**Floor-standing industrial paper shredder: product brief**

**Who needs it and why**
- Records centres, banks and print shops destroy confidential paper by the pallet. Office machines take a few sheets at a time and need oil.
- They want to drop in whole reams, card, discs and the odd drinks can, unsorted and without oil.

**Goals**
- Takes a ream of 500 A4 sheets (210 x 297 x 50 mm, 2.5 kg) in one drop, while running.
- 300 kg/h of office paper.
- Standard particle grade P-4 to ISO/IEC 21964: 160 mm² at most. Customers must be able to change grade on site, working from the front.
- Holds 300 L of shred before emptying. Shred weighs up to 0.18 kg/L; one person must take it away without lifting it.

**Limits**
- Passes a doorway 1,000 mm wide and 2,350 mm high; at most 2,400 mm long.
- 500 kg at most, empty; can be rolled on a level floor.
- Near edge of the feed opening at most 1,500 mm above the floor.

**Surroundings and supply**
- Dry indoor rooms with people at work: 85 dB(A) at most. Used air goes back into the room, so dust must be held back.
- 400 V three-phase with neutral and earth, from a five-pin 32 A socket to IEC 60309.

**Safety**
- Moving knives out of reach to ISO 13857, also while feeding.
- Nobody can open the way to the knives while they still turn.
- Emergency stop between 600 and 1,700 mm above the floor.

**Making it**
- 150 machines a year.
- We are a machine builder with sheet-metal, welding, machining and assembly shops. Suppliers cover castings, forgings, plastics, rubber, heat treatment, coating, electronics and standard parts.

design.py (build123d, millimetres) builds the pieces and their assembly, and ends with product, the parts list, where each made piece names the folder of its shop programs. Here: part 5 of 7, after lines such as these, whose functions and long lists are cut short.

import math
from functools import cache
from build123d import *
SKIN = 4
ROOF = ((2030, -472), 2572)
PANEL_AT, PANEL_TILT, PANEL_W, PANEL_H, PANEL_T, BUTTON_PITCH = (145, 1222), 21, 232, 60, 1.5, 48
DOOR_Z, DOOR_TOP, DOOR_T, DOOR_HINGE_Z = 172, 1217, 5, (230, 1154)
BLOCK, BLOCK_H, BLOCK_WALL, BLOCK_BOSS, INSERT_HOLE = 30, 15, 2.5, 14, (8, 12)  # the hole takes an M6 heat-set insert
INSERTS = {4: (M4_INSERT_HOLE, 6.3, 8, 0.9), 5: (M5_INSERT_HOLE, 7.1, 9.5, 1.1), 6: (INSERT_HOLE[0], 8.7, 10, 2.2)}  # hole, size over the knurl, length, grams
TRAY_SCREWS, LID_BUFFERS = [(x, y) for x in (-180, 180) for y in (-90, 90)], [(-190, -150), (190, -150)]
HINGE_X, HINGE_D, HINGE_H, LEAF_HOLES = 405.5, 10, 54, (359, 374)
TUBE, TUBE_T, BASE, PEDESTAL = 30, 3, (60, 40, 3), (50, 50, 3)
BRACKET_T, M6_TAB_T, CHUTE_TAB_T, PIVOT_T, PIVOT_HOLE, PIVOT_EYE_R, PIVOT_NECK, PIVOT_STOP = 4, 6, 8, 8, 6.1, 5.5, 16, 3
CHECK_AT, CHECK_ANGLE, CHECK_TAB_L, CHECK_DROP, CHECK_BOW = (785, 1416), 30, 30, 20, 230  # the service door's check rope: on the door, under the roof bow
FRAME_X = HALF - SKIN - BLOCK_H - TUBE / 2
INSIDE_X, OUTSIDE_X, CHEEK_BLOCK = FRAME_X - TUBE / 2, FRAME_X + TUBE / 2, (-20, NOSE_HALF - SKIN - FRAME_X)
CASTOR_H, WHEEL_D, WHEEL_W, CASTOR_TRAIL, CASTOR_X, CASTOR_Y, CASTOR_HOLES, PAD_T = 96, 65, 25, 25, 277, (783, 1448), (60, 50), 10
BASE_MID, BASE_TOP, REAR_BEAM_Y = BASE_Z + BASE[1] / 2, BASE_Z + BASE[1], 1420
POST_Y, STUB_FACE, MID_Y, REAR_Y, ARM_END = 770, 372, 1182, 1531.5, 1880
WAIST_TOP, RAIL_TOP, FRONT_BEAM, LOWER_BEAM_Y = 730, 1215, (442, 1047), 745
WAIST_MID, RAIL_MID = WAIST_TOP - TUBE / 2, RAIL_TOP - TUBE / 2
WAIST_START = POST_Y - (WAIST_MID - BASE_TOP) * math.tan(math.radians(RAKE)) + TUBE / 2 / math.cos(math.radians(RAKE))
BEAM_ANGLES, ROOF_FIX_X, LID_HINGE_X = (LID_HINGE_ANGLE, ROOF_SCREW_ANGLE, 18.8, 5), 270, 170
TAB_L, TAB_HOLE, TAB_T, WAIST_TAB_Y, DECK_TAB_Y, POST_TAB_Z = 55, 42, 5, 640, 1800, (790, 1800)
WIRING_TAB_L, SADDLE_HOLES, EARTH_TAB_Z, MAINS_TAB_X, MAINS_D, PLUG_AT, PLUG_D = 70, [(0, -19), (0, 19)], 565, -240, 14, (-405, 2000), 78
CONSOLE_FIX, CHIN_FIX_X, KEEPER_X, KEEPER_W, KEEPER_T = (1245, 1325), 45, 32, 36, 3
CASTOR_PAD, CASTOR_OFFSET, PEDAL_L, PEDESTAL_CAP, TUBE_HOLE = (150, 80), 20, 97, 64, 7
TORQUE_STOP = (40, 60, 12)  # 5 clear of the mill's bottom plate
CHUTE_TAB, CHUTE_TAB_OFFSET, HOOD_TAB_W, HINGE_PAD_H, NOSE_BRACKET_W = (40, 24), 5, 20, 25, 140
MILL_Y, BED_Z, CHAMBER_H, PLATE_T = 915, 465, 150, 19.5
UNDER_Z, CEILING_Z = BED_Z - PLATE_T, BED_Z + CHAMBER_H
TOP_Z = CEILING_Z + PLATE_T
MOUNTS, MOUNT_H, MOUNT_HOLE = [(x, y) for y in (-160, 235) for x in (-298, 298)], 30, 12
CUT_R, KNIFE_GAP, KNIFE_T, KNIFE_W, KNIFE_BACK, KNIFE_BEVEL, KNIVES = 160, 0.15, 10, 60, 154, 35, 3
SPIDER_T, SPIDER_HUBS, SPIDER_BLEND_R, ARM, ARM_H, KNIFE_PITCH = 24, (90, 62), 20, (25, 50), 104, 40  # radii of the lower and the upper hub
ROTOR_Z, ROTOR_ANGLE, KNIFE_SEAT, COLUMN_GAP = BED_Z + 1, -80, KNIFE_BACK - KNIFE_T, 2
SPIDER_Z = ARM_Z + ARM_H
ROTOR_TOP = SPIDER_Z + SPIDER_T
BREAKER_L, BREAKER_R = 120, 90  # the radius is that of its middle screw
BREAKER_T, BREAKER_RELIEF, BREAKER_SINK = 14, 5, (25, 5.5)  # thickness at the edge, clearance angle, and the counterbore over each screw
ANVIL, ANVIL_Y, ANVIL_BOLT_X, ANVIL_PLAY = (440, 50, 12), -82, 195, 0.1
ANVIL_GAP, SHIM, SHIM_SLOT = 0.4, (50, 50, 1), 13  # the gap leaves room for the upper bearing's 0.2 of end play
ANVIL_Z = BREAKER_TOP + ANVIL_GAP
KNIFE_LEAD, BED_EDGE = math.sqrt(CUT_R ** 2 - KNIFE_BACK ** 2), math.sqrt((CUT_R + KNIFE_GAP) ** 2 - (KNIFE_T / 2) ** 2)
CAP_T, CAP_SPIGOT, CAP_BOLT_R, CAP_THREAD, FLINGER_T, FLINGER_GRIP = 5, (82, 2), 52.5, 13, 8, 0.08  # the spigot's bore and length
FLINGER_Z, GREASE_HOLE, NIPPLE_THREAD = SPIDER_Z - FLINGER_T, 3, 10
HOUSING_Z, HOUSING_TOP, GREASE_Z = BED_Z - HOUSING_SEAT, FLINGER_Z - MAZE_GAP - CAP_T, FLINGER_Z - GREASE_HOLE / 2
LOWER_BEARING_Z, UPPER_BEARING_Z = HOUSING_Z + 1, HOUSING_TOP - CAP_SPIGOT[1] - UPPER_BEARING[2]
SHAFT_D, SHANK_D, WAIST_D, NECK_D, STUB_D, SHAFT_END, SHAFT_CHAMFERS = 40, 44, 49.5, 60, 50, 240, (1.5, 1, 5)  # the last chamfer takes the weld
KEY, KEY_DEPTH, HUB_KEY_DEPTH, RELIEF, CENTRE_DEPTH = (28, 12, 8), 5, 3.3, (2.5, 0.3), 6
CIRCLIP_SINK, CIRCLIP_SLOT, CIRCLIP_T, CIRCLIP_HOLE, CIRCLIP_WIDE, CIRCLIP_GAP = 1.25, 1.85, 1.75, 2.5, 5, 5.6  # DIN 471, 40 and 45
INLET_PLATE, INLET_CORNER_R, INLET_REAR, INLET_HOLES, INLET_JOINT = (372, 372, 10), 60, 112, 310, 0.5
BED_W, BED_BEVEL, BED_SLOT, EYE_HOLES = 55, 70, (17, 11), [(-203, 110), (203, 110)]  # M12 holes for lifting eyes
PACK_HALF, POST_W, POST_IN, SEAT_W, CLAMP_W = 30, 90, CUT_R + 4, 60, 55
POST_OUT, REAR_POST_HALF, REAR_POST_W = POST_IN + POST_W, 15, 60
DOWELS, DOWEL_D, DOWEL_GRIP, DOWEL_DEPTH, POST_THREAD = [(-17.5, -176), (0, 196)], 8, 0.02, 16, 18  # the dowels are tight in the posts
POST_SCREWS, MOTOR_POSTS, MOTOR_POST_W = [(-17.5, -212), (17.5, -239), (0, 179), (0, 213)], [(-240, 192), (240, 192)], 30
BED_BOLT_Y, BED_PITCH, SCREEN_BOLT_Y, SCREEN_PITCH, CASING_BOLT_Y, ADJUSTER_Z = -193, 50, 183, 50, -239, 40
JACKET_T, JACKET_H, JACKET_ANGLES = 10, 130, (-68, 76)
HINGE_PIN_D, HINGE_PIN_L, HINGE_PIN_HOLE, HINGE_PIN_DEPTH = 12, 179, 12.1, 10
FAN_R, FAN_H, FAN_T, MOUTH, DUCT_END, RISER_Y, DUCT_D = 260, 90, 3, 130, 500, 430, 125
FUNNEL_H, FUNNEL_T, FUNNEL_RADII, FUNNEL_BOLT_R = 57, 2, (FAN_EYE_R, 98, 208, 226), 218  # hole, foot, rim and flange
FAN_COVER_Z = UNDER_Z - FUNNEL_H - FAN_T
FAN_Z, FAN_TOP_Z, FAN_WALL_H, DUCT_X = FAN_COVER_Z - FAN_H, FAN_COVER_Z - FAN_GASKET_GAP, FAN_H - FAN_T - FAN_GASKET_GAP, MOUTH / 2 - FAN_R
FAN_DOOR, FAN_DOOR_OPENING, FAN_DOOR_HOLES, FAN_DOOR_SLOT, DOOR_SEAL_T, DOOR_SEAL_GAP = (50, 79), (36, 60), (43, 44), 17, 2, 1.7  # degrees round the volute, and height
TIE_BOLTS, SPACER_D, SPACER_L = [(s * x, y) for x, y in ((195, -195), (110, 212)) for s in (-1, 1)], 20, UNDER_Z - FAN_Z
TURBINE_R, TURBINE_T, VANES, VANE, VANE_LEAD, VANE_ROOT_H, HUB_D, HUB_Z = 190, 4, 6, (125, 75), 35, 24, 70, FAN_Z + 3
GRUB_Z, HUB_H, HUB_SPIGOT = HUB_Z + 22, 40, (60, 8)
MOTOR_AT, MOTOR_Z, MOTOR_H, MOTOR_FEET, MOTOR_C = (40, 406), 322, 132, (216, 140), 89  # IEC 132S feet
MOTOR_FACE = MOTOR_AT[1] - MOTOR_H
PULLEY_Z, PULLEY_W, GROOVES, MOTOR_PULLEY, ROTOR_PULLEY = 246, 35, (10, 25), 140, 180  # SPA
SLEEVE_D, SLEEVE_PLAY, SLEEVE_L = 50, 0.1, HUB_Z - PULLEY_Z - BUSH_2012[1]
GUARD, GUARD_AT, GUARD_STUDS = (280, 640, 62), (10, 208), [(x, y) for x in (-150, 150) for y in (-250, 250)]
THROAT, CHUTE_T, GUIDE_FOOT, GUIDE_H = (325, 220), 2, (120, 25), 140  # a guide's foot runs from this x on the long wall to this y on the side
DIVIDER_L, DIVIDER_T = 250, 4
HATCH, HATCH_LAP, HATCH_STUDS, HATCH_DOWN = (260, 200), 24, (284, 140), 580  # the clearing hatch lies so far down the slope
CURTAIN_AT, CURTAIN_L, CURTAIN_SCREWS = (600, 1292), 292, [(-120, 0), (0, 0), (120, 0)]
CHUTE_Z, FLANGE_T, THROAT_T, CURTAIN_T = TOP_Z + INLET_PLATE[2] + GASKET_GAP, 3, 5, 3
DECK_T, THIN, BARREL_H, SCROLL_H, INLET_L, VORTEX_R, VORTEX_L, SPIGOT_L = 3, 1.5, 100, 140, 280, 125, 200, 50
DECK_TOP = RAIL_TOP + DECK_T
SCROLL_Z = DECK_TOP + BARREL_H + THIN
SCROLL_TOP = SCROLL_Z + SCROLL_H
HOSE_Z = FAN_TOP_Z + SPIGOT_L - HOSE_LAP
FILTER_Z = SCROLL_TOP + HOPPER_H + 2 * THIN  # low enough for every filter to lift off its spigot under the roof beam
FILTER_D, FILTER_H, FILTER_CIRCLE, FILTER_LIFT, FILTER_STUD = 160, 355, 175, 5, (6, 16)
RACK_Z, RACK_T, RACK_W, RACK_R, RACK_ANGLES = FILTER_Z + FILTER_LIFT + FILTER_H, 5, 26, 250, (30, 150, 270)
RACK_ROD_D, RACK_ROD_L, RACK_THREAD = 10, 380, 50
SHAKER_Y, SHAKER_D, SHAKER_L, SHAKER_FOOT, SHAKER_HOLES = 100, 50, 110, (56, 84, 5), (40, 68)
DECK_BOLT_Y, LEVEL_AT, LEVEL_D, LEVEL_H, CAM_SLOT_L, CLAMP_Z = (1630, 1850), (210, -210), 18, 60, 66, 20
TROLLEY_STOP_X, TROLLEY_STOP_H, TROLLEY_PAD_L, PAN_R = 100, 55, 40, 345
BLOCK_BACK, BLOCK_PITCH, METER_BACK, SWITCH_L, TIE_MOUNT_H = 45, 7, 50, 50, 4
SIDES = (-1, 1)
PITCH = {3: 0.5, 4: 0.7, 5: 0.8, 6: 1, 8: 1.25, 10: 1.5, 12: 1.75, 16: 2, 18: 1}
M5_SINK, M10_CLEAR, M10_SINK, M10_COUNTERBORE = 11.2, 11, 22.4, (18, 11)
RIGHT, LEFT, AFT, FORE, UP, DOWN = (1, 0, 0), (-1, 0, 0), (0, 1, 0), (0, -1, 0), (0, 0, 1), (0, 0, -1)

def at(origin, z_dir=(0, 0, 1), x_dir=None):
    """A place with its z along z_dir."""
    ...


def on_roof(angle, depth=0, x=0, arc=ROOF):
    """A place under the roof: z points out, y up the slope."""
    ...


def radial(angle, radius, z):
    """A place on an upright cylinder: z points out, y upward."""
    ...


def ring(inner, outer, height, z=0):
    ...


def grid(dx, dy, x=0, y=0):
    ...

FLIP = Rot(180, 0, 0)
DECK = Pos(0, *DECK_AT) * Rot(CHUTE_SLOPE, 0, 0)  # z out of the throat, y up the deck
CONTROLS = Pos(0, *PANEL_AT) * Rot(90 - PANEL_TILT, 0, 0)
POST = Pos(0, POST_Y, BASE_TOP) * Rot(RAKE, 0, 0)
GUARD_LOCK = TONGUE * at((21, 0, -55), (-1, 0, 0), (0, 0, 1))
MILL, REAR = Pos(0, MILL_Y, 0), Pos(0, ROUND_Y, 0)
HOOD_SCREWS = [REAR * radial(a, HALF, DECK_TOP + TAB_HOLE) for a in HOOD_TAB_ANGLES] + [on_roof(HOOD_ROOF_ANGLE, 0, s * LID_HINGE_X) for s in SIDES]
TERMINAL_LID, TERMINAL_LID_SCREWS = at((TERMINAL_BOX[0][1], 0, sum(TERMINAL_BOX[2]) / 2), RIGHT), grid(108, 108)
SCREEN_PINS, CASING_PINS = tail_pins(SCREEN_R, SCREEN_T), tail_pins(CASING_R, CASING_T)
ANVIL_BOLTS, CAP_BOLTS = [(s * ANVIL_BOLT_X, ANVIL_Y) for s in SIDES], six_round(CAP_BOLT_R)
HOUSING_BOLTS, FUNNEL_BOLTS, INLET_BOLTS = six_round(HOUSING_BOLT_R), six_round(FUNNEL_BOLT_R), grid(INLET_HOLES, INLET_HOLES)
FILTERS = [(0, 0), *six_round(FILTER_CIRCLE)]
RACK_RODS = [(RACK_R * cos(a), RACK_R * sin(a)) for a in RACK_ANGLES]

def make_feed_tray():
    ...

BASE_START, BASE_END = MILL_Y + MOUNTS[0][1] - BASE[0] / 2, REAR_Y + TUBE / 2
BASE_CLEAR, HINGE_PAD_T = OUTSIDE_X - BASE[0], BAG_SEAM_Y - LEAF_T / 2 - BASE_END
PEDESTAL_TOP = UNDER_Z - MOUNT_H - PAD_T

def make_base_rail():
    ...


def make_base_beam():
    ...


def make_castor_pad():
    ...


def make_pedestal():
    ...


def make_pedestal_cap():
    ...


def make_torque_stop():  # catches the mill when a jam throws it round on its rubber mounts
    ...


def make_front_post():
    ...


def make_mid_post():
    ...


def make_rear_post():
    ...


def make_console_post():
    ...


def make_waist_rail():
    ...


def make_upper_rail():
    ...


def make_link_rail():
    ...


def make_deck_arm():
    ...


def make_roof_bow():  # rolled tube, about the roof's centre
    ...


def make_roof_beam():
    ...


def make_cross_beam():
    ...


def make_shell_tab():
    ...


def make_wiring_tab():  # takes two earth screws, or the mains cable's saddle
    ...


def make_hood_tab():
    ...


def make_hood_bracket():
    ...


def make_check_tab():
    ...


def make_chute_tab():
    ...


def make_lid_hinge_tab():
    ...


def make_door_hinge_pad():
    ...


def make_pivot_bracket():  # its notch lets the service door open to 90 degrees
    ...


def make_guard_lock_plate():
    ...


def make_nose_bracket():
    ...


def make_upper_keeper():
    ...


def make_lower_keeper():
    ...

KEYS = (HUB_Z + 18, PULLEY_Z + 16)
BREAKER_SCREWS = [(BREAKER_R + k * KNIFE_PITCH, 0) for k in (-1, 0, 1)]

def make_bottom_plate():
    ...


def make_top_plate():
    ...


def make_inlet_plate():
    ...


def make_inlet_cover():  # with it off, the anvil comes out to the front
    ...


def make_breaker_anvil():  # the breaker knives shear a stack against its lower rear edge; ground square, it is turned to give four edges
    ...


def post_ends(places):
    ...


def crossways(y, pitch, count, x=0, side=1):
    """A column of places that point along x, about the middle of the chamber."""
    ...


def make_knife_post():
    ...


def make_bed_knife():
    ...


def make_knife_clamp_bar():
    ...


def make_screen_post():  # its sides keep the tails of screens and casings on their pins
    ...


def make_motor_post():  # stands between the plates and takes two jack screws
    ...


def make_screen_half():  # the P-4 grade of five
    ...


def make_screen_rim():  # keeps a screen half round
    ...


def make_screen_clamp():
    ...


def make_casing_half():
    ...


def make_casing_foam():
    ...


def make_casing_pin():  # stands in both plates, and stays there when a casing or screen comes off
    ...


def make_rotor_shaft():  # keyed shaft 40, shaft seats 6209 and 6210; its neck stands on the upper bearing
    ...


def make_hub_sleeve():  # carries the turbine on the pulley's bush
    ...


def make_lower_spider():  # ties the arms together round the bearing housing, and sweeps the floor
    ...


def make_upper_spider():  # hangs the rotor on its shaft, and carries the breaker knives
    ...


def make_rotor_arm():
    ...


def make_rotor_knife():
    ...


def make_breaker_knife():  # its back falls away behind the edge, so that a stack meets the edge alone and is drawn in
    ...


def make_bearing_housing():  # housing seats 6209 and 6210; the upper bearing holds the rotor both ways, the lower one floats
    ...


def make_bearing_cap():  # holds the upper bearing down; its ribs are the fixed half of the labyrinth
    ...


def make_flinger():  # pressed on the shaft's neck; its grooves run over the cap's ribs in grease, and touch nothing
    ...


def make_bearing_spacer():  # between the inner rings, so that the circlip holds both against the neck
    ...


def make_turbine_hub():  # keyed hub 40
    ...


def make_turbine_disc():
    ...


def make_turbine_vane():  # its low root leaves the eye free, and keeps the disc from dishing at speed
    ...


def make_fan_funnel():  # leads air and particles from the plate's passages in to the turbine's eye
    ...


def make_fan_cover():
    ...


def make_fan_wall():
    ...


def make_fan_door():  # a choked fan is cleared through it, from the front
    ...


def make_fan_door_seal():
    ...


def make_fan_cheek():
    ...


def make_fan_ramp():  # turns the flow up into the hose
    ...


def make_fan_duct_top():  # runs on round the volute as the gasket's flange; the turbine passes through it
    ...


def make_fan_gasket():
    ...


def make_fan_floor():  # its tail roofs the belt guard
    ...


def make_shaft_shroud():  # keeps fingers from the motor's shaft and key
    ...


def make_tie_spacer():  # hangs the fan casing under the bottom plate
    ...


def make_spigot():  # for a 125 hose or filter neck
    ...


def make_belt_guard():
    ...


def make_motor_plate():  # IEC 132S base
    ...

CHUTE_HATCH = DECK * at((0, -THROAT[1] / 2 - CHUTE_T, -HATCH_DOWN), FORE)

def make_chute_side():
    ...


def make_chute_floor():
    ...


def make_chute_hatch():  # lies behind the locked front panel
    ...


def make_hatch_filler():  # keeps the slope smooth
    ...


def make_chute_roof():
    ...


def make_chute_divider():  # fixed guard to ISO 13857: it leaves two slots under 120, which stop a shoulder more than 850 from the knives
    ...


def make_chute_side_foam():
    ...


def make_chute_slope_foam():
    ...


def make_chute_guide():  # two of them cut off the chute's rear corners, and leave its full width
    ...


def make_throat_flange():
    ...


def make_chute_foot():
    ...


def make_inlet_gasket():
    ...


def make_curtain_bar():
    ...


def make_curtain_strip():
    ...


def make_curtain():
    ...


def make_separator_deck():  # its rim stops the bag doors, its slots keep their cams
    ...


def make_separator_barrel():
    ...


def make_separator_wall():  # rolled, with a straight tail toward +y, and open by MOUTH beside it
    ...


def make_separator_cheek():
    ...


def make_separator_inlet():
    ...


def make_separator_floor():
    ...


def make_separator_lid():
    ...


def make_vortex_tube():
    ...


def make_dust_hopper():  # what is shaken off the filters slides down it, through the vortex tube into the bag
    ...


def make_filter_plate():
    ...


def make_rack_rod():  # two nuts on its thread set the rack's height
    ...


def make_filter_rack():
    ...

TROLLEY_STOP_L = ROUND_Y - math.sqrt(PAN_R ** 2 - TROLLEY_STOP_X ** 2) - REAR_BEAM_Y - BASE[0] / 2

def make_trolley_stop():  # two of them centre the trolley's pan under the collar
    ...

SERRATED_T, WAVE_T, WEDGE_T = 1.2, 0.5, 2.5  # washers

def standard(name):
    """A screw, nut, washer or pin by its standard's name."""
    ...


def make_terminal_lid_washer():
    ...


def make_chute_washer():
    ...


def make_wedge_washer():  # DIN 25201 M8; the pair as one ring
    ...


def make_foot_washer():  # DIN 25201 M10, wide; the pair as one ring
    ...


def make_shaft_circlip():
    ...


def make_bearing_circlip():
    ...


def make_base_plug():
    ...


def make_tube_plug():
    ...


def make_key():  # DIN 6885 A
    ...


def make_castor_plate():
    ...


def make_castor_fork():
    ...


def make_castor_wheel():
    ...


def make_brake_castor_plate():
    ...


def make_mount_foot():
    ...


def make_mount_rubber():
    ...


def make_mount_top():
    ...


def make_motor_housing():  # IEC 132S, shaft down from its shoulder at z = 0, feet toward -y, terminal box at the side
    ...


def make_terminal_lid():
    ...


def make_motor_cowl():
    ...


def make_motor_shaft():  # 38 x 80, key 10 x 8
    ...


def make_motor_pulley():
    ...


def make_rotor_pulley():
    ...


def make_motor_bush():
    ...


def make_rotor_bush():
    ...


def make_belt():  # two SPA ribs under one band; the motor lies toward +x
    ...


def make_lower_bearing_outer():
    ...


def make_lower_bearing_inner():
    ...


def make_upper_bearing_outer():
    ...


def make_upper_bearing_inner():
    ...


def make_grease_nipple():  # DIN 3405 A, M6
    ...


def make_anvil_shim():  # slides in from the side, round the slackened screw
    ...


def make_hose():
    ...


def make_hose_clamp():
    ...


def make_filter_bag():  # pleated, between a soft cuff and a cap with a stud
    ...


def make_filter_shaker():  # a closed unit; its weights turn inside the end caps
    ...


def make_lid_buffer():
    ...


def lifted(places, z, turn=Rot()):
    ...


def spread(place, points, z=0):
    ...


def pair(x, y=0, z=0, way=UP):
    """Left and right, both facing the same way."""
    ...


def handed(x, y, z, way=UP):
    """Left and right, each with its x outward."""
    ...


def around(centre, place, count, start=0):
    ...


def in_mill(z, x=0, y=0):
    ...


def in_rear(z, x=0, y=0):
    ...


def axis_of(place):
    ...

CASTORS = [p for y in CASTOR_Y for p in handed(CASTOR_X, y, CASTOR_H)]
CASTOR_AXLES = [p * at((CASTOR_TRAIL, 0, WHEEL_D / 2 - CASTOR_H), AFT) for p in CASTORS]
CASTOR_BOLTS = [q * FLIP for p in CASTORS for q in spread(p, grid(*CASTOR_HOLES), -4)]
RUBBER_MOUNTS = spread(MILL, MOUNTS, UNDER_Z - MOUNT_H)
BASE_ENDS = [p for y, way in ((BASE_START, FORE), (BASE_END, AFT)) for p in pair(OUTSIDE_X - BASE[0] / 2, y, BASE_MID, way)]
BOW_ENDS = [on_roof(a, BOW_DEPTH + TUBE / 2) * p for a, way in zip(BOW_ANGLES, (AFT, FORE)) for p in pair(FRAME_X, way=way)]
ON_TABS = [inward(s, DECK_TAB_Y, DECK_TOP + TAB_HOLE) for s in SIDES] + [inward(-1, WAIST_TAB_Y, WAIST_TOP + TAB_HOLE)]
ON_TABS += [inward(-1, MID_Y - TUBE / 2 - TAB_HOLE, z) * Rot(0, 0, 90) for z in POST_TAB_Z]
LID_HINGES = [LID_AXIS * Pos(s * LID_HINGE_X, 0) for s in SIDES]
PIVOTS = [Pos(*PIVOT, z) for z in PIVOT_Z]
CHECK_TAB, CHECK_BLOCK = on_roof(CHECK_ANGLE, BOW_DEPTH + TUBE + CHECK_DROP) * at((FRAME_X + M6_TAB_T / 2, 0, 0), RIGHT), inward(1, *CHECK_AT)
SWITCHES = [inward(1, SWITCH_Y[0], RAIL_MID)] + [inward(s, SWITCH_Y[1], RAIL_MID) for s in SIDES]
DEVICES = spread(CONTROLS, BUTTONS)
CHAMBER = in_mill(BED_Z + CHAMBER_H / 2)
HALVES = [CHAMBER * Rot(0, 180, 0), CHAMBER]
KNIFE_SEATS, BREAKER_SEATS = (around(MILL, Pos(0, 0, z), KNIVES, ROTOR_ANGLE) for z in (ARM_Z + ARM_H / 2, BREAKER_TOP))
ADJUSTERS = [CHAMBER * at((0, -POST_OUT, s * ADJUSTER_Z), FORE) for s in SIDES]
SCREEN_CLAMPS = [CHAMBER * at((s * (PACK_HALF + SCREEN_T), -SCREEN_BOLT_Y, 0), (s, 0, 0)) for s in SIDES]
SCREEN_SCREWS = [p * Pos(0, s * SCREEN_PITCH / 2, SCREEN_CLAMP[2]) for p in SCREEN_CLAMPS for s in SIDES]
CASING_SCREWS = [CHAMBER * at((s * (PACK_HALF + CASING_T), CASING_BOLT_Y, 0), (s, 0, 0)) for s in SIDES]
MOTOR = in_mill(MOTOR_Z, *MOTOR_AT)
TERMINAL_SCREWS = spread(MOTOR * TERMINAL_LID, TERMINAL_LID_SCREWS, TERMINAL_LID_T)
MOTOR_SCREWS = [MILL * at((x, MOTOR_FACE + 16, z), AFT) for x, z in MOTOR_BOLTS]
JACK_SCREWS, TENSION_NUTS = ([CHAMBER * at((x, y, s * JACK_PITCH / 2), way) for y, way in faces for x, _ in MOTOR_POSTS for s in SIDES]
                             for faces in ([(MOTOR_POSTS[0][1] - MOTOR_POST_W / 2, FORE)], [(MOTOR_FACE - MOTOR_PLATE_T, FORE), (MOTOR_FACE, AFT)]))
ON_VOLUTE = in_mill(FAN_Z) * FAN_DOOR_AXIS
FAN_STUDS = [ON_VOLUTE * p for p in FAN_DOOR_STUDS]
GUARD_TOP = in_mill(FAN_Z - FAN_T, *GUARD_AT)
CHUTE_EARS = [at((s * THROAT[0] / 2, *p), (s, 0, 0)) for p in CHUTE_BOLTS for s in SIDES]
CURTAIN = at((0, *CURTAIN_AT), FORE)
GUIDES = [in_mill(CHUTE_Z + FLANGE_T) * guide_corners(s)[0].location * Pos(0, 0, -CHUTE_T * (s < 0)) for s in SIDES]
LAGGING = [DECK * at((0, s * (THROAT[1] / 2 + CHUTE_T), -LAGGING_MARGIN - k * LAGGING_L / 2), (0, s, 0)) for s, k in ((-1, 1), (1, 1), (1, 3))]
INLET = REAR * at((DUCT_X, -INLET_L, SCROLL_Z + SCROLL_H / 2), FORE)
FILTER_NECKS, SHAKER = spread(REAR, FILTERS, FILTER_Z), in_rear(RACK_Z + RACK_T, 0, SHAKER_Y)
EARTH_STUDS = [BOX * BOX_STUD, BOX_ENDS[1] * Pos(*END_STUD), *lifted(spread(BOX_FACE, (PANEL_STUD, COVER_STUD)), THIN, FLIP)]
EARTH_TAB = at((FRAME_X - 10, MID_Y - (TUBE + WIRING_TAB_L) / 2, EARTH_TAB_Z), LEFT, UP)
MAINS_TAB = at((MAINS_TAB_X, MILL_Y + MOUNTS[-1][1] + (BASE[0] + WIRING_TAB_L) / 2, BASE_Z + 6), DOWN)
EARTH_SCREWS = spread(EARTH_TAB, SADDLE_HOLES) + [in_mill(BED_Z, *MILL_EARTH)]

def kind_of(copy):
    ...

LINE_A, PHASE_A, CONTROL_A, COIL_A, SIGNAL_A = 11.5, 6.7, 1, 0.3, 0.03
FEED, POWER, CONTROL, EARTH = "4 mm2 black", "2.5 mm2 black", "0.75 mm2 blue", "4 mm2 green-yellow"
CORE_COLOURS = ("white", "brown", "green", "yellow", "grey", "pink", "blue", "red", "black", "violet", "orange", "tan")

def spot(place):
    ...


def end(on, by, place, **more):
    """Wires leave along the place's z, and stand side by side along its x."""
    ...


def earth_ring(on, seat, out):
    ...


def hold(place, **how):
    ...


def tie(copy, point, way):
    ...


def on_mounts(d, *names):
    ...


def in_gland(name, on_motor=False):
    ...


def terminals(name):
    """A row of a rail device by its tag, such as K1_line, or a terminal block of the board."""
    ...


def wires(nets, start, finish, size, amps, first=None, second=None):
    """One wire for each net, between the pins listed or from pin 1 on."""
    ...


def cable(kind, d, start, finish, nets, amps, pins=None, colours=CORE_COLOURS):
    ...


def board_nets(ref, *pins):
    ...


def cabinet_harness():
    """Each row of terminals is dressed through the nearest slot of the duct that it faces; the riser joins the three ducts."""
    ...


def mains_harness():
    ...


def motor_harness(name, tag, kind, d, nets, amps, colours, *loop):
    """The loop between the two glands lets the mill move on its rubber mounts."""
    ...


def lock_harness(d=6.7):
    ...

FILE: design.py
def bond(name, start, finish, *way):
    return {"name": name, "after": "@isolator", "ends": {"a": start, "b": finish}, "holds": {}, "runs": [["a", *way, "b"]], "wires": wires("PE", "a", "b", EARTH, 0)}


def switch_lead(k, way):
    place = SWITCHES[k - 1] * Pos(0, 0, -4)
    return end(f"Door switch-{k}", "lead", at(place.position + Vector(way) * SWITCH_L / 2, way))


def service_door_harness(d=4.8):
    return {"name": "Service door switch", "after": "@isolator", "ends": {"J7": terminals("J7"), "switch": switch_lead(1, AFT)},
            "holds": {"gland": in_gland("service door"), **on_mounts(d, "box side 1", "box side 2", "upper rail")},
            "runs": [["J7", 104, "gland", 125, [245, 927, 1230], "box side 1", 79, "box side 2", 120, [336, 764, 1224], "upper rail", 123, [386, 660, 1212], "switch"]],
            "cables": [cable("4x0.25 cable", d, "J7", "switch", board_nets("J7"), SIGNAL_A)]}


def rear_harness(d=4.8):
    return {"name": "Bag room", "after": "@isolator",
            "ends": {**{ref: terminals(ref) for ref in ("J8", "J9", "J10", "J11")}, "left": switch_lead(2, FORE), "right": switch_lead(3, FORE),
                     "sensor": end("Level sensor-1", "M12 4", in_rear(DECK_TOP + LEVEL_H, *LEVEL_AT)),
                     "M2": end("Filter shaker-1", "lead", SHAKER * at((SHAKER_L / 2, 0, SHAKER_FOOT[2] + SHAKER_D / 2), RIGHT))},
            "holds": {**{name: in_gland(name) for name in ("left door", "right door", "level", "shaker")},
                      **on_mounts(2 * d, "box rear"),
                      **on_mounts(d, "deck right", "deck middle", "deck left", "deck corner", "left rail", "left post", "left arm", "right rail", "right post", "right arm"),
                      **on_mounts(d, "deck side", "deck rear", "scroll"),
                      **{f"rod {k}": tie("Rack rod-1", (REAR * radial(RACK_ANGLES[0], RACK_R + (RACK_ROD_D + d) / 2, FILTER_Z + z)).position, UP) for k, z in enumerate((100, 245), 1)},
                      **{f"rail {k}": tie(rail, (INSIDE_X - 7, y, RAIL_MID), AFT) for k, (rail, y) in enumerate((("Upper rail-2", 1140), ("Link rail-4", 1260), ("Link rail-4", 1380)), 1)}},
            "runs": [["J8", 104, "left door", 148, [255, 995, 1228], "box rear"], ["J9", 104, "right door", 138, [258, 1015, 1230], "box rear"],
                     ["J10", 104, "level", 130, [258, 1033, 1230], "box rear"], ["J11", 110, "shaker", 130, [262, 1050, 1232], "box rear"],
                     {"via": ["box rear", 95, "rail 1", 121, "rail 2", 121, "rail 3"], "cover": "spiral"},
                     ["rail 3", 355, [300, 1480, 1290], [225, 1585, 1350], "sensor"],
                     ["rail 3", 280, [322, 1480, 1232], "deck side", 146, "deck rear", 260, [275, 1890, 1270], "scroll", 325, [240, 1950, 1595], "rod 1", 146, "rod 2",
                      335, [232, 1950, 1985], "M2"],
                     ["rail 3", 85, "right rail", 86, [387, 1495, 1212], "right post", 119, "right arm", 96, "right"],
                     ["rail 3", 267, [310, 1455, 1218], [230, 1480, 1226], "deck right", 147, "deck middle", 117, "deck left", 145, "deck corner", 149, "left rail",
                      88, [-387, 1490, 1212], "left post", 119, "left arm", 96, "left"]],
            "cables": [cable("4x0.25 cable", d, "J8", "left", board_nets("J8"), SIGNAL_A), cable("4x0.25 cable", d, "J9", "right", board_nets("J9"), SIGNAL_A),
                       cable("3x0.34 cable", d, "J10", "sensor", board_nets("J10"), SIGNAL_A, (1, 3, 4), ("brown", "blue", "black")),
                       cable("2x0.5 cable", d, "J11", "M2", board_nets("J11"), 2 * COIL_A)]}


def console_harness(d=9):
    backs = lifted(DEVICES, -PANEL_T - SKIN - BLOCK_BACK, FLIP)
    ends = {name: end(f"Contact block-{k + 1}", "ferrule", backs[k], pitch=BLOCK_PITCH) for k, name in enumerate(("emergency", "lamp", "start", "stop"))}
    ends["meter"] = end("Meter case-1", "ferrule", CONTROLS * Pos(0, 0, -METER_BACK) * FLIP, pitch=2 * BLOCK_PITCH)
    feeds = [("emergency", [3, 1, 4, 2], None), ("lamp", [5, 10], None), ("start", [6, 8], [2, 3]), ("stop", [7, 9], [2, 3]), ("meter", [11, 12], None)]
    size, supply = "0.5 mm2 blue", ("lamp.1", "start.1", "stop.1", "start.4", "stop.4")  # a button's contact is on 1 and 2, its lamp on 3 and 4
    return {"name": "Console", "after": "Console screw-4",
            "ends": {**ends, "J6": terminals("J6"), "strip": hold(CONTROLS * Pos(0, -55, -150), by="strip")},
            "holds": {"gland": in_gland("console"), **on_mounts(d, "box back 1", "box back 2", "box back 3", "nose"),
                      **{f"beam {k}": tie("Cross beam-1", (x, FRONT_BEAM[0], FRONT_BEAM[1] + (TUBE + d) / 2), LEFT) for k, x in enumerate((145, 100), 1)}},
            "runs": [["J6", 104, "gland", 168, [235, 875, 1238], "box back 1", 91, "box back 2", 91, "box back 3", 274, [226, 490, 1120], "beam 1", 45,
                      "beam 2", 130, [42, 425, 1075], "nose", 120, "strip"],
                     *[["strip", 150 if name in ("emergency", "stop") else 120, name] for name in ends]],
            "cables": [cable("12x0.5 cable", d, "J6", "strip", board_nets("J6"), SIGNAL_A)],
            "wires": [*[link for name, cores, pins in feeds for link in wires(board_nets("J6", *cores), "strip", name, size, SIGNAL_A, cores, pins)],
                      *[["+24V", a, b, size, SIGNAL_A] for a, b in zip(supply, supply[1:])]]}


def harnesses():
    studs = lifted(EARTH_STUDS, THIN)
    return [cabinet_harness(), mains_harness(),
            motor_harness("motor", "X2", "7x2.5 cable", MAINS_D, "U1 V1 W1 W2 U2 V2 PE", PHASE_A, ("black",) * 6 + ("green-yellow",), 455, [235, 1090, 655], [205, 1280, 640]),
            motor_harness("thermal", "X3", "2x0.75 cable", 5.6, "OVERLOAD COILS", 2 * COIL_A, CORE_COLOURS, 450, [215, 1040, 672], [190, 1230, 650]),
            lock_harness(), service_door_harness(), rear_harness(), console_harness(),
            {"name": "Box earth", "after": "@isolator", "holds": {}, "runs": [["X5", 145, "box"], ["X5", 240, [310, 900, 750], "cover"]],
             "ends": {"X5": terminals("X5_outer"), "box": earth_ring("Earth stud-1", studs[0], AFT), "cover": earth_ring("Earth stud-4", studs[3], DOWN)},
             "wires": wires("PE", "X5", "box", EARTH, 0, [2]) + wires("PE", "X5", "cover", EARTH, 0, [4])},
            bond("Chassis earth", earth_ring("Earth stud-2", studs[1], DOWN), earth_ring("Wiring tab-1", EARTH_SCREWS[0], UP), 195),
            bond("Mill earth", earth_ring("Wiring tab-1", EARTH_SCREWS[1], DOWN), earth_ring("Bottom plate-1", EARTH_SCREWS[2], FORE), 190, [325, 1055, 495])]


# ---------------------------------------------------------------- Lists of copies, joins and steps

COPIES, SHAPES, STANDARD_PARTS = {}, {}, {}


def placed(make, *places, name=None):
    """Copies of a piece, noted under its name up to the comma; with no place, it is drawn where it stands."""
    name, piece = name or make.__name__[5:].replace("_", " ").capitalize(), make()
    shapes = [p * piece for p in places or [Location()]]
    COPIES[name.split(",")[0]] = names = [f"{name}-{k + 1}" for k in range(len(shapes))]
    SHAPES.update(zip(names, shapes))
    return shapes


def fasteners(name, size, places, **more):
    STANDARD_PARTS[name] = {"bought": size, **more}
    return placed(lambda: standard(size), *places, name=name)


def inserts(name, d, places):
    hole, knurl, length, grams = INSERTS[d]
    STANDARD_PARTS[name] = bought(f"heat-set brass insert M{d}, {length} long, {knurl} over the knurl, for a hole of {hole}", "brass", "brass", grams, thread(False, d, PITCH[d], 0, -length))
    return placed(lambda: ring(d / 2, hole / 2, -length), *places, name=name)


def copies(*names):
    return [copy for name in names for copy in COPIES.get(name, [name])]


@cache
def bounds(copy):
    return SHAPES[copy].bounding_box()


def near(host, *names):
    """The copies that meet the host's bounding box."""
    a = bounds(host)
    return [c for c in copies(*names) if c != host and max(*(bounds(c).min - a.max), *(a.min - bounds(c).max)) < 0.3]


def on_side(side, *names):
    return [c for c in copies(*names) if side * bounds(c).center().X > 0]


def joined(how, host, *names):
    return [[c, h, how] for h in copies(host) for c in near(h, *names)]


def route(way, travel, then):
    return {"path": [[travel * v for v in way], list(then)]} if then else {"from": list(way), "travel": travel}


def put(*names, way=None, travel=60, then=None):
    """Steps of assembly. With no way, a copy comes along its own z, from behind if the travel is negative; then is a further move outward."""
    steps = {}
    for name in names:
        for copy in copies(name):
            start = way or axis_of(SHAPES[copy].location * (FLIP if travel < 0 else Rot()))
            steps.setdefault((kind_of(copy), *start), {"put": [], **route(start, abs(travel), then)})["put"].append(copy)
    return list(steps.values())


def unit(name, first, steps, *path, **more):
    """A unit that is built aside on its first piece, and comes in by a path given from its place outward."""
    return [{"group": name, "steps": [{"put": copies(first)}, *steps]}, {"put": ["@" + name], **more, "path": [list(move) for move in path]}]


def whole(names, way, travel=60, then=None):
    """The parts of bought units go in together."""
    return [{"put": list(parts), **route(way, travel, then)} for parts in zip(*[copies(n) for n in names])]


def made(material, finish, *names):
    return {n: {"folder": n.lower().replace(" ", "_"), "material": material, "finish": finish} for n in names}


def bought(name, material, finish, grams, *threads, **more):
    return {"bought": name, "material": material, "finish": finish, "grams": grams, **({"threads": list(threads)} if threads else {}), **more}


def thread(male, d, pitch, z0, z1, x=0, y=0):
    return {"male": male, "d": d, "pitch": pitch, "from": [x, y, z0], "to": [x, y, z1]}


def thread_at(mouth, d, depth):
    """A tapped hole under a place."""
    return {"male": False, "d": d, "pitch": PITCH[d], "from": spot(mouth), "to": spot(mouth * Pos(0, 0, -depth))}


def joint(name, kind, on, place, travel=None, **more):
    """A joint along the z of a place, which moves the body of its own name."""
    return {"name": name, "type": kind, "on": on, "moves": name, "at": [round(v, 3) for v in place.position], "axis": axis_of(place), **({"range": travel} if travel else {}), **more}


if __name__ == "__main__":
    assembly = Compound(children=[
        *placed(make_base_rail, *pair(OUTSIDE_X - BASE[0] / 2, BASE_START, BASE_MID, AFT)),  # Base rail
        *placed(make_base_beam, *[at((-BASE_CLEAR, y, BASE_MID), RIGHT) for y in (MILL_Y + MOUNTS[0][1], MILL_Y + MOUNTS[-1][1], REAR_BEAM_Y)]),  # Base beam
        *placed(make_castor_pad, *[p * Pos(CASTOR_OFFSET, 0) for p in CASTORS]),  # Castor pad
        *placed(make_pedestal, *spread(MILL, MOUNTS, BASE_TOP)),  # Pedestal
        *placed(make_pedestal_cap, *spread(MILL, MOUNTS, PEDESTAL_TOP)),  # Pedestal cap
        *placed(make_torque_stop, *[MILL * at((x + math.copysign(PEDESTAL_CAP / 2, x), y, PEDESTAL_TOP + TORQUE_STOP[1] / 2), (x / abs(x), 0, 0)) for x, y in MOUNTS]),  # Torque stop
        *placed(make_front_post, *[POST * p for p in pair(FRAME_X)]),  # Front post
        *placed(make_mid_post, *pair(FRAME_X, MID_Y, BASE_TOP)),  # Mid post
        *placed(make_rear_post, *pair(FRAME_X, REAR_Y, BASE_TOP)),  # Rear post
        *placed(make_console_post, *pair(FRAME_X, STUB_FACE + TUBE / 2, RAIL_TOP)),  # Console post
        *placed(make_waist_rail, *pair(FRAME_X, WAIST_START, WAIST_MID, AFT)),  # Waist rail
        *placed(make_upper_rail, *pair(FRAME_X, STUB_FACE, RAIL_MID, AFT)),  # Upper rail
        *placed(make_link_rail, *[p for z in (WAIST_MID, RAIL_MID) for p in pair(FRAME_X, MID_Y + TUBE / 2, z, AFT)]),  # Link rail
        *placed(make_deck_arm, *pair(FRAME_X, BASE_END, RAIL_MID, AFT)),  # Deck arm
        *placed(make_roof_bow, *pair(FRAME_X, *ROOF[0])),  # Roof bow
        *placed(make_roof_beam, *[on_roof(a, SKIN + BLOCK_H + TUBE / 2) * at((-INSIDE_X, 0, 0), RIGHT) for a in BEAM_ANGLES]),  # Roof beam
        *placed(make_cross_beam, *[at((-INSIDE_X, *p), RIGHT) for p in (FRONT_BEAM, (LOWER_BEAM_Y, WAIST_MID))]),  # Cross beam
        *placed(make_shell_tab, *[p * Pos(0, TAB_L / 2 - TAB_HOLE) for p in ON_TABS]),  # Shell tab
        *placed(make_chute_tab, *[p * Pos(-CHUTE_TAB_OFFSET, 0, CHUTE_T) for p in CHUTE_EARS]),  # Chute tab
        *placed(make_hood_bracket, *[on_roof(BEAM_ANGLES[-1], 0, s * LID_HINGE_X) for s in SIDES]),  # Hood bracket
        *placed(make_lid_hinge_tab, *LID_HINGES),  # Lid hinge tab
        *placed(make_door_hinge_pad, *[p for z in DOOR_HINGE_Z for p in handed(FRAME_X, BASE_END, z - HINGE_H / 4, AFT)]),  # Door hinge pad
        *placed(make_pivot_bracket, *PIVOTS),  # Pivot bracket
        *placed(make_check_tab, CHECK_TAB * Pos(0, CHECK_DROP - CHECK_TAB_L / 2, -M6_TAB_T)),  # Check tab
        *placed(make_guard_lock_plate, GUARD_LOCK),  # Guard lock plate
        *placed(make_nose_bracket),  # Nose bracket
        *placed(make_upper_keeper, Pos(KEEPER_X, 0)),  # Upper keeper
        *placed(make_lower_keeper, Pos(KEEPER_X, 0)),  # Lower keeper
        *placed(make_wiring_tab, EARTH_TAB * FLIP, MAINS_TAB * FLIP),  # Wiring tab
        *placed(make_base_plug, *BASE_ENDS),  # Base plug
        *placed(make_tube_plug, *pair(FRAME_X, STUB_FACE, RAIL_MID, FORE), *pair(FRAME_X, ARM_END, RAIL_MID, AFT), *BOW_ENDS),  # Tube plug
        *placed(make_castor_plate, *CASTORS[:2]),  # Castor plate
        *placed(make_castor_fork, *CASTORS[:2]),  # Castor fork
        *placed(make_castor_wheel, *CASTOR_AXLES[:2]),  # Castor wheel
        *placed(make_brake_castor_plate, *pair(CASTOR_X, CASTOR_Y[1], CASTOR_H)),  # Brake castor plate
        *placed(make_castor_fork, *CASTORS[2:], name="Brake castor fork"),  # Brake castor fork
        *placed(make_castor_wheel, *CASTOR_AXLES[2:], name="Brake castor wheel"),  # Brake castor wheel
        *placed(make_wedge_washer, *CASTOR_BOLTS, name="Castor washer"),  # Castor washer
        *fasteners("Castor bolt", "ISO4017 M8x16", lifted(CASTOR_BOLTS, WEDGE_T)),  # Castor bolt
        *placed(make_mount_foot, *RUBBER_MOUNTS),  # Mount foot
        *placed(make_mount_rubber, *RUBBER_MOUNTS),  # Mount rubber
        *placed(make_mount_top, *RUBBER_MOUNTS),  # Mount top
        *fasteners("Mount washer", "ISO7089 M10", spread(MILL, MOUNTS, BED_Z)),  # Mount washer
        *fasteners("Mount bolt, thread lock", "ISO4017 M10x30", spread(MILL, MOUNTS, BED_Z + 2)),  # Mount bolt, thread lock

        *placed(make_bottom_plate, in_mill(UNDER_Z)),  # Bottom plate
        *placed(make_top_plate, in_mill(CEILING_Z)),  # Top plate
        *placed(make_anvil_shim, *handed(ANVIL_BOLT_X, MILL_Y + ANVIL_Y, ANVIL_Z - SHIM[2])),  # Anvil shim
        *placed(make_breaker_anvil, in_mill(ANVIL_Z, 0, ANVIL_Y)),  # Breaker anvil
        *fasteners("Anvil screw, thread lock", "ISO4762 M10x25", spread(MILL, ANVIL_BOLTS, ANVIL_Z + ANVIL[2])),  # Anvil screw, thread lock
        *placed(make_inlet_plate, in_mill(TOP_Z)),  # Inlet plate
        *placed(make_inlet_cover, in_mill(TOP_Z)),  # Inlet cover
        *fasteners("Inlet screw, thread lock", "ISO4762 M10x25", spread(MILL, INLET_BOLTS, TOP_Z + INLET_PLATE[2])),  # Inlet screw, thread lock
        *placed(make_knife_post, CHAMBER),  # Knife post
        *placed(make_screen_post, CHAMBER),  # Screen post
        *placed(make_motor_post, *spread(CHAMBER, MOTOR_POSTS)),  # Motor post
        *fasteners("Post screw, thread lock", "ISO10642 M10x35", lifted([CHAMBER * p for p in post_ends(POST_SCREWS + MOTOR_POSTS)], PLATE_T)),  # Post screw, thread lock
        *fasteners("Post dowel", "ISO2338 8x28", lifted([CHAMBER * p for p in post_ends(DOWELS)], -14)),  # Post dowel
        *placed(make_bed_knife, CHAMBER * at((KNIFE_T / 2, -BED_EDGE, 0), LEFT, DOWN)),  # Bed knife
        *placed(make_knife_clamp_bar, CHAMBER),  # Knife clamp bar
        *fasteners("Bed knife screw, thread lock", "ISO4762 M10x45", [CHAMBER * p for p in crossways(BED_BOLT_Y, BED_PITCH, 3, PACK_HALF - M10_COUNTERBORE[1])]),  # Bed knife screw, thread lock
        *fasteners("Gap adjuster", "ISO4026 M8x50", lifted(ADJUSTERS, 50 - POST_OUT + BED_EDGE + BED_W)),  # Gap adjuster
        *fasteners("Adjuster nut", "ISO4032 M8", ADJUSTERS),  # Adjuster nut
        *placed(make_screen_half, *HALVES),  # Screen half
        *placed(make_screen_rim, *HALVES),  # Screen rim
        *placed(make_screen_clamp, *SCREEN_CLAMPS),  # Screen clamp
        *placed(make_wedge_washer, *SCREEN_SCREWS, name="Screen washer"),  # Screen washer
        *fasteners("Screen screw", "ISO4762 M8x30", lifted(SCREEN_SCREWS, WEDGE_T)),  # Screen screw
        *placed(make_casing_half, *HALVES),  # Casing half
        *placed(make_casing_foam, *HALVES),  # Casing foam

        *placed(make_casing_pin, *spread(MILL, SCREEN_PINS, BED_Z - HINGE_PIN_DEPTH), name="Screen pin"),  # Screen pin
        *placed(make_casing_pin, *spread(MILL, CASING_PINS, BED_Z - HINGE_PIN_DEPTH)),  # Casing pin
        *placed(make_wedge_washer, *CASING_SCREWS, name="Casing washer"),  # Casing washer
        *fasteners("Casing screw", "ISO4762 M8x20", lifted(CASING_SCREWS, WEDGE_T)),  # Casing screw
        *placed(make_rotor_shaft, MILL),  # Rotor shaft
        *placed(make_upper_spider, in_mill(SPIDER_Z) * Rot(0, 0, ROTOR_ANGLE)),  # Upper spider
        *placed(make_lower_spider, in_mill(ROTOR_Z) * Rot(0, 0, ROTOR_ANGLE)),  # Lower spider
        *placed(make_rotor_arm, *[p * Pos(KNIFE_SEAT - ARM[0] / 2, 0) for p in KNIFE_SEATS]),  # Rotor arm
        *placed(make_rotor_knife, *[p * at((KNIFE_BACK, -KNIFE_LEAD, 0), LEFT, UP) for p in KNIFE_SEATS]),  # Rotor knife
        *fasteners("Rotor knife screw, thread lock", "ISO10642 M10x30", [p * q for p in KNIFE_SEATS for q in crossways(0, KNIFE_PITCH, 3, KNIFE_BACK)]),  # Rotor knife screw, thread lock
        *placed(make_breaker_knife, *[p * at((BREAKER_R, -KNIFE_LEAD, 0), DOWN, LEFT) for p in BREAKER_SEATS]),  # Breaker knife
        *fasteners("Breaker screw, thread lock", "ISO10642 M10x30", [q for p in BREAKER_SEATS for q in spread(p, BREAKER_SCREWS, -BREAKER_SINK[1])]),  # Breaker screw, thread lock
        *placed(make_bearing_housing, MILL),  # Bearing housing
        *fasteners("Housing screw, thread lock", "ISO4762 M8x30", lifted(spread(MILL, HOUSING_BOLTS), UNDER_Z, FLIP)),  # Housing screw, thread lock
        *placed(make_upper_bearing_outer, in_mill(UPPER_BEARING_Z)),  # Upper bearing outer
        *placed(make_upper_bearing_inner, in_mill(UPPER_BEARING_Z)),  # Upper bearing inner
        *placed(make_lower_bearing_outer, in_mill(LOWER_BEARING_Z)),  # Lower bearing outer
        *placed(make_lower_bearing_inner, in_mill(LOWER_BEARING_Z)),  # Lower bearing inner
        *placed(make_bearing_circlip, in_mill(LOWER_BEARING_Z - CIRCLIP_T)),  # Bearing circlip
        *placed(make_bearing_spacer, in_mill(UPPER_BEARING_Z)),  # Bearing spacer
        *placed(make_bearing_cap, in_mill(HOUSING_TOP)),  # Bearing cap
        *fasteners("Cap screw, thread lock", "ISO10642 M5x16", spread(MILL, CAP_BOLTS, HOUSING_TOP + CAP_T)),  # Cap screw, thread lock
        *placed(make_flinger, in_mill(FLINGER_Z)),  # Flinger
        *placed(make_grease_nipple, in_mill(ROTOR_TOP)),  # Grease nipple
        *placed(make_key, *[MILL * radial(0, SHAFT_D / 2 - KEY_DEPTH, z) for z in KEYS]),  # Key
        *placed(make_turbine_hub, in_mill(HUB_Z)),  # Turbine hub
        *placed(make_turbine_disc, in_mill(HUB_Z + HUB_SPIGOT[1] - TURBINE_T)),  # Turbine disc
        *placed(make_turbine_vane, *around(MILL, Pos(TURBINE_R, 0, HUB_Z + HUB_SPIGOT[1]), VANES, 30)),  # Turbine vane
        *fasteners("Hub screw, thread lock", "ISO4026 M8x10", [MILL * radial(0, SHAFT_D / 2 + 13, GRUB_Z)]),  # Hub screw, thread lock
        *placed(make_hub_sleeve, in_mill(HUB_Z - SLEEVE_L)),  # Hub sleeve
        *placed(make_fan_funnel, in_mill(UNDER_Z - FUNNEL_H)),  # Fan funnel
        *placed(make_fan_cover, in_mill(FAN_COVER_Z)),  # Fan cover
        *fasteners("Funnel screw, thread lock", "ISO4762 M6x12", lifted(spread(MILL, FUNNEL_BOLTS), UNDER_Z - FUNNEL_T, FLIP)),  # Funnel screw, thread lock
        *placed(make_fan_floor, in_mill(FAN_Z)),  # Fan floor
        *placed(make_fan_wall, in_mill(FAN_Z)),  # Fan wall
        *placed(make_fan_cheek, in_mill(FAN_Z)),  # Fan cheek
        *placed(make_fan_ramp, in_mill(FAN_Z, DUCT_X)),  # Fan ramp
        *placed(make_fan_duct_top, in_mill(FAN_TOP_Z)),  # Fan duct top
        *placed(make_fan_gasket, in_mill(FAN_TOP_Z)),  # Fan gasket
        *placed(make_fan_door, ON_VOLUTE),  # Fan door
        *placed(make_fan_door_seal, ON_VOLUTE),  # Fan door seal
        *fasteners("Fan stud", "STUD M5x16", FAN_STUDS),  # Fan stud
        *fasteners("Fan washer", "ISO7089 M5", lifted(FAN_STUDS, 2 * FAN_T + DOOR_SEAL_GAP)),  # Fan washer
        *fasteners("Fan nut", "ISO7040 M5", lifted(FAN_STUDS, 2 * FAN_T + DOOR_SEAL_GAP + 1)),  # Fan nut
        *placed(make_shaft_shroud, in_mill(FAN_Z, *MOTOR_AT)),  # Shaft shroud
        *placed(make_tie_spacer, *spread(MILL, TIE_BOLTS, FAN_Z)),  # Tie spacer
        *placed(make_spigot, in_mill(FAN_TOP_Z, DUCT_X, RISER_Y), INLET * Pos(0, 0, THIN), *FILTER_NECKS),  # Spigot
        *fasteners("Tie bolt, thread lock", "ISO10642 M10x35", spread(MILL, TIE_BOLTS, BED_Z)),  # Tie bolt, thread lock

        *placed(make_motor_plate, in_mill(0, 0, MOTOR_FACE)),  # Motor plate
        *fasteners("Jack screw, thread lock", "ISO4017 M16x150", JACK_SCREWS),  # Jack screw, thread lock
        *fasteners("Tension washer", "ISO7089 M16", TENSION_NUTS),  # Tension washer
        *fasteners("Tension nut", "ISO4032 M16", lifted(TENSION_NUTS, 3)),  # Tension nut
        *placed(make_motor_housing, MOTOR),  # Motor housing
        *placed(make_motor_cowl, MOTOR),  # Motor cowl
        *placed(make_motor_shaft, MOTOR),  # Motor shaft
        *placed(make_terminal_lid, MOTOR * TERMINAL_LID),  # Terminal lid
        *placed(make_terminal_lid_washer, *TERMINAL_SCREWS),  # Terminal lid washer
        *fasteners("Terminal lid screw", "ISO4762 M5x16", lifted(TERMINAL_SCREWS, SERRATED_T)),  # Terminal lid screw
        *placed(make_foot_washer, *MOTOR_SCREWS),  # Foot washer
        *fasteners("Foot bolt", "ISO4017 M10x30", lifted(MOTOR_SCREWS, WEDGE_T)),  # Foot bolt
        *placed(make_motor_pulley, in_mill(PULLEY_Z, *MOTOR_AT)),  # Motor pulley
        *placed(make_motor_bush, in_mill(PULLEY_Z, *MOTOR_AT)),  # Motor bush
        *placed(make_rotor_pulley, in_mill(PULLEY_Z)),  # Rotor pulley
        *placed(make_rotor_bush, in_mill(PULLEY_Z)),  # Rotor bush
        *placed(make_shaft_circlip, in_mill(PULLEY_Z - CIRCLIP_T)),  # Shaft circlip
        *placed(make_belt, at((0, MILL_Y, PULLEY_Z), UP, (*MOTOR_AT, 0))),  # Belt
        *placed(make_belt_guard, GUARD_TOP * Pos(0, 0, -GUARD[2])),  # Belt guard
        *fasteners("Guard stud", "STUD M5x12", lifted(spread(GUARD_TOP, GUARD_STUDS), FAN_T, FLIP)),  # Guard stud
        *fasteners("Guard nut", "ISO7040 M5", lifted(spread(GUARD_TOP, GUARD_STUDS), -THIN, FLIP)),  # Guard nut

        *placed(make_chute_floor),  # Chute floor
        *placed(make_chute_roof),  # Chute roof
        *placed(make_chute_divider, DECK * at((0, -DIVIDER_T / 2, -SKIN - THROAT_T - DIVIDER_L / 2), AFT)),  # Chute divider
        *placed(make_chute_side, *pair((THROAT[0] + CHUTE_T) / 2)),  # Chute side
        *placed(make_chute_side_foam, *pair((THROAT[0] + JACKET_T) / 2 + CHUTE_T)),  # Chute side foam
        *placed(make_chute_slope_foam, *LAGGING),  # Chute slope foam
        *placed(make_chute_guide, *GUIDES),  # Chute guide
        *placed(make_chute_hatch, CHUTE_HATCH),  # Chute hatch
        *placed(make_hatch_filler, CHUTE_HATCH * FLIP),  # Hatch filler
        *fasteners("Hatch stud", "STUD M5x12", spread(CHUTE_HATCH, grid(*HATCH_STUDS), -CHUTE_T)),  # Hatch stud
        *fasteners("Hatch nut", "ISO7040 M5", spread(CHUTE_HATCH, grid(*HATCH_STUDS), CHUTE_T)),  # Hatch nut
        *placed(make_chute_foot, in_mill(CHUTE_Z)),  # Chute foot
        *placed(make_throat_flange, DECK * Pos(0, 0, -SKIN - THROAT_T)),  # Throat flange
        *placed(make_inlet_gasket, in_mill(TOP_Z + INLET_PLATE[2])),  # Inlet gasket
        *placed(make_chute_washer, *lifted(CHUTE_EARS, 0, FLIP)),  # Chute washer
        *fasteners("Chute bolt", "ISO4762 M8x12", lifted(CHUTE_EARS, -SERRATED_T, FLIP)),  # Chute bolt
        *placed(make_curtain_bar, CURTAIN * Pos(0, 0, -TAB_T)),  # Curtain bar
        *placed(make_curtain, CURTAIN),  # Curtain
        *placed(make_curtain_strip, CURTAIN * Pos(0, 0, CURTAIN_T)),  # Curtain strip
        *fasteners("Curtain screw, thread lock", "ISO7380 M5x10", spread(CURTAIN, CURTAIN_SCREWS, CURTAIN_T + CHUTE_T)),  # Curtain screw, thread lock
        *placed(make_feed_tray, DECK),  # Feed tray
        *fasteners("Tray washer", "DIN137 M5", spread(DECK, TRAY_SCREWS)),  # Tray washer
        *fasteners("Tray screw", "ISO7380 M5x10", spread(DECK, TRAY_SCREWS, WAVE_T)),  # Tray screw
        *placed(make_lid_buffer, *spread(DECK, LID_BUFFERS)),  # Lid buffer
        *fasteners("Buffer nut", "ISO7040 M6", lifted(spread(DECK, LID_BUFFERS), -SKIN, FLIP)),  # Buffer nut

        *placed(make_hose, in_mill(HOSE_Z, DUCT_X, RISER_Y)),  # Hose
        *placed(make_hose_clamp, in_mill(FAN_TOP_Z + CLAMP_Z, DUCT_X, RISER_Y), INLET * Pos(0, 0, CLAMP_Z), *lifted(FILTER_NECKS, CLAMP_Z)),  # Hose clamp
        *placed(make_separator_deck, in_rear(RAIL_TOP)),  # Separator deck
        *placed(make_separator_barrel, in_rear(DECK_TOP)),  # Separator barrel
        *placed(make_separator_floor, in_rear(SCROLL_Z - THIN)),  # Separator floor
        *placed(make_separator_wall, in_rear(SCROLL_TOP) * FLIP),  # Separator wall
        *placed(make_separator_cheek, in_rear(SCROLL_TOP) * FLIP),  # Separator cheek
        *placed(make_separator_inlet, INLET),  # Separator inlet
        *placed(make_separator_lid, in_rear(SCROLL_TOP)),  # Separator lid
        *placed(make_vortex_tube, in_rear(SCROLL_TOP - VORTEX_L)),  # Vortex tube
        *placed(make_dust_hopper, in_rear(SCROLL_TOP + THIN)),  # Dust hopper
        *placed(make_filter_plate, in_rear(FILTER_Z - THIN)),  # Filter plate
        *placed(make_filter_bag, *lifted(FILTER_NECKS, FILTER_LIFT)),  # Filter bag
        *placed(make_rack_rod, *spread(REAR, RACK_RODS, FILTER_Z)),  # Rack rod
        *placed(make_filter_rack, in_rear(RACK_Z)),  # Filter rack
        *fasteners("Rack nut", "ISO4032 M10", lifted(spread(REAR, RACK_RODS), RACK_Z, FLIP) + spread(REAR, RACK_RODS, RACK_Z + RACK_T)),  # Rack nut
        *fasteners("Filter nut", "ISO7040 M6", spread(REAR, FILTERS, RACK_Z + RACK_T)),  # Filter nut
        *placed(make_filter_shaker, SHAKER),  # Filter shaker
        *fasteners("Shaker screw, thread lock", "ISO4762 M5x10", spread(SHAKER, grid(*SHAKER_HOLES), SHAKER_FOOT[2])),  # Shaker screw, thread lock
        *placed(make_hood_tab, *[p * Pos(0, TAB_L / 2 - TAB_HOLE, -SKIN - M6_TAB_T - 0.1) for p in HOOD_SCREWS[:3]]),  # Hood tab
        *placed(make_trolley_stop, *[at((s * TROLLEY_STOP_X, REAR_BEAM_Y + (BASE[0] + TROLLEY_STOP_L) / 2, BASE_TOP - TROLLEY_STOP_H / 2), (s, 0, 0)) for s in SIDES]),  # Trolley stop
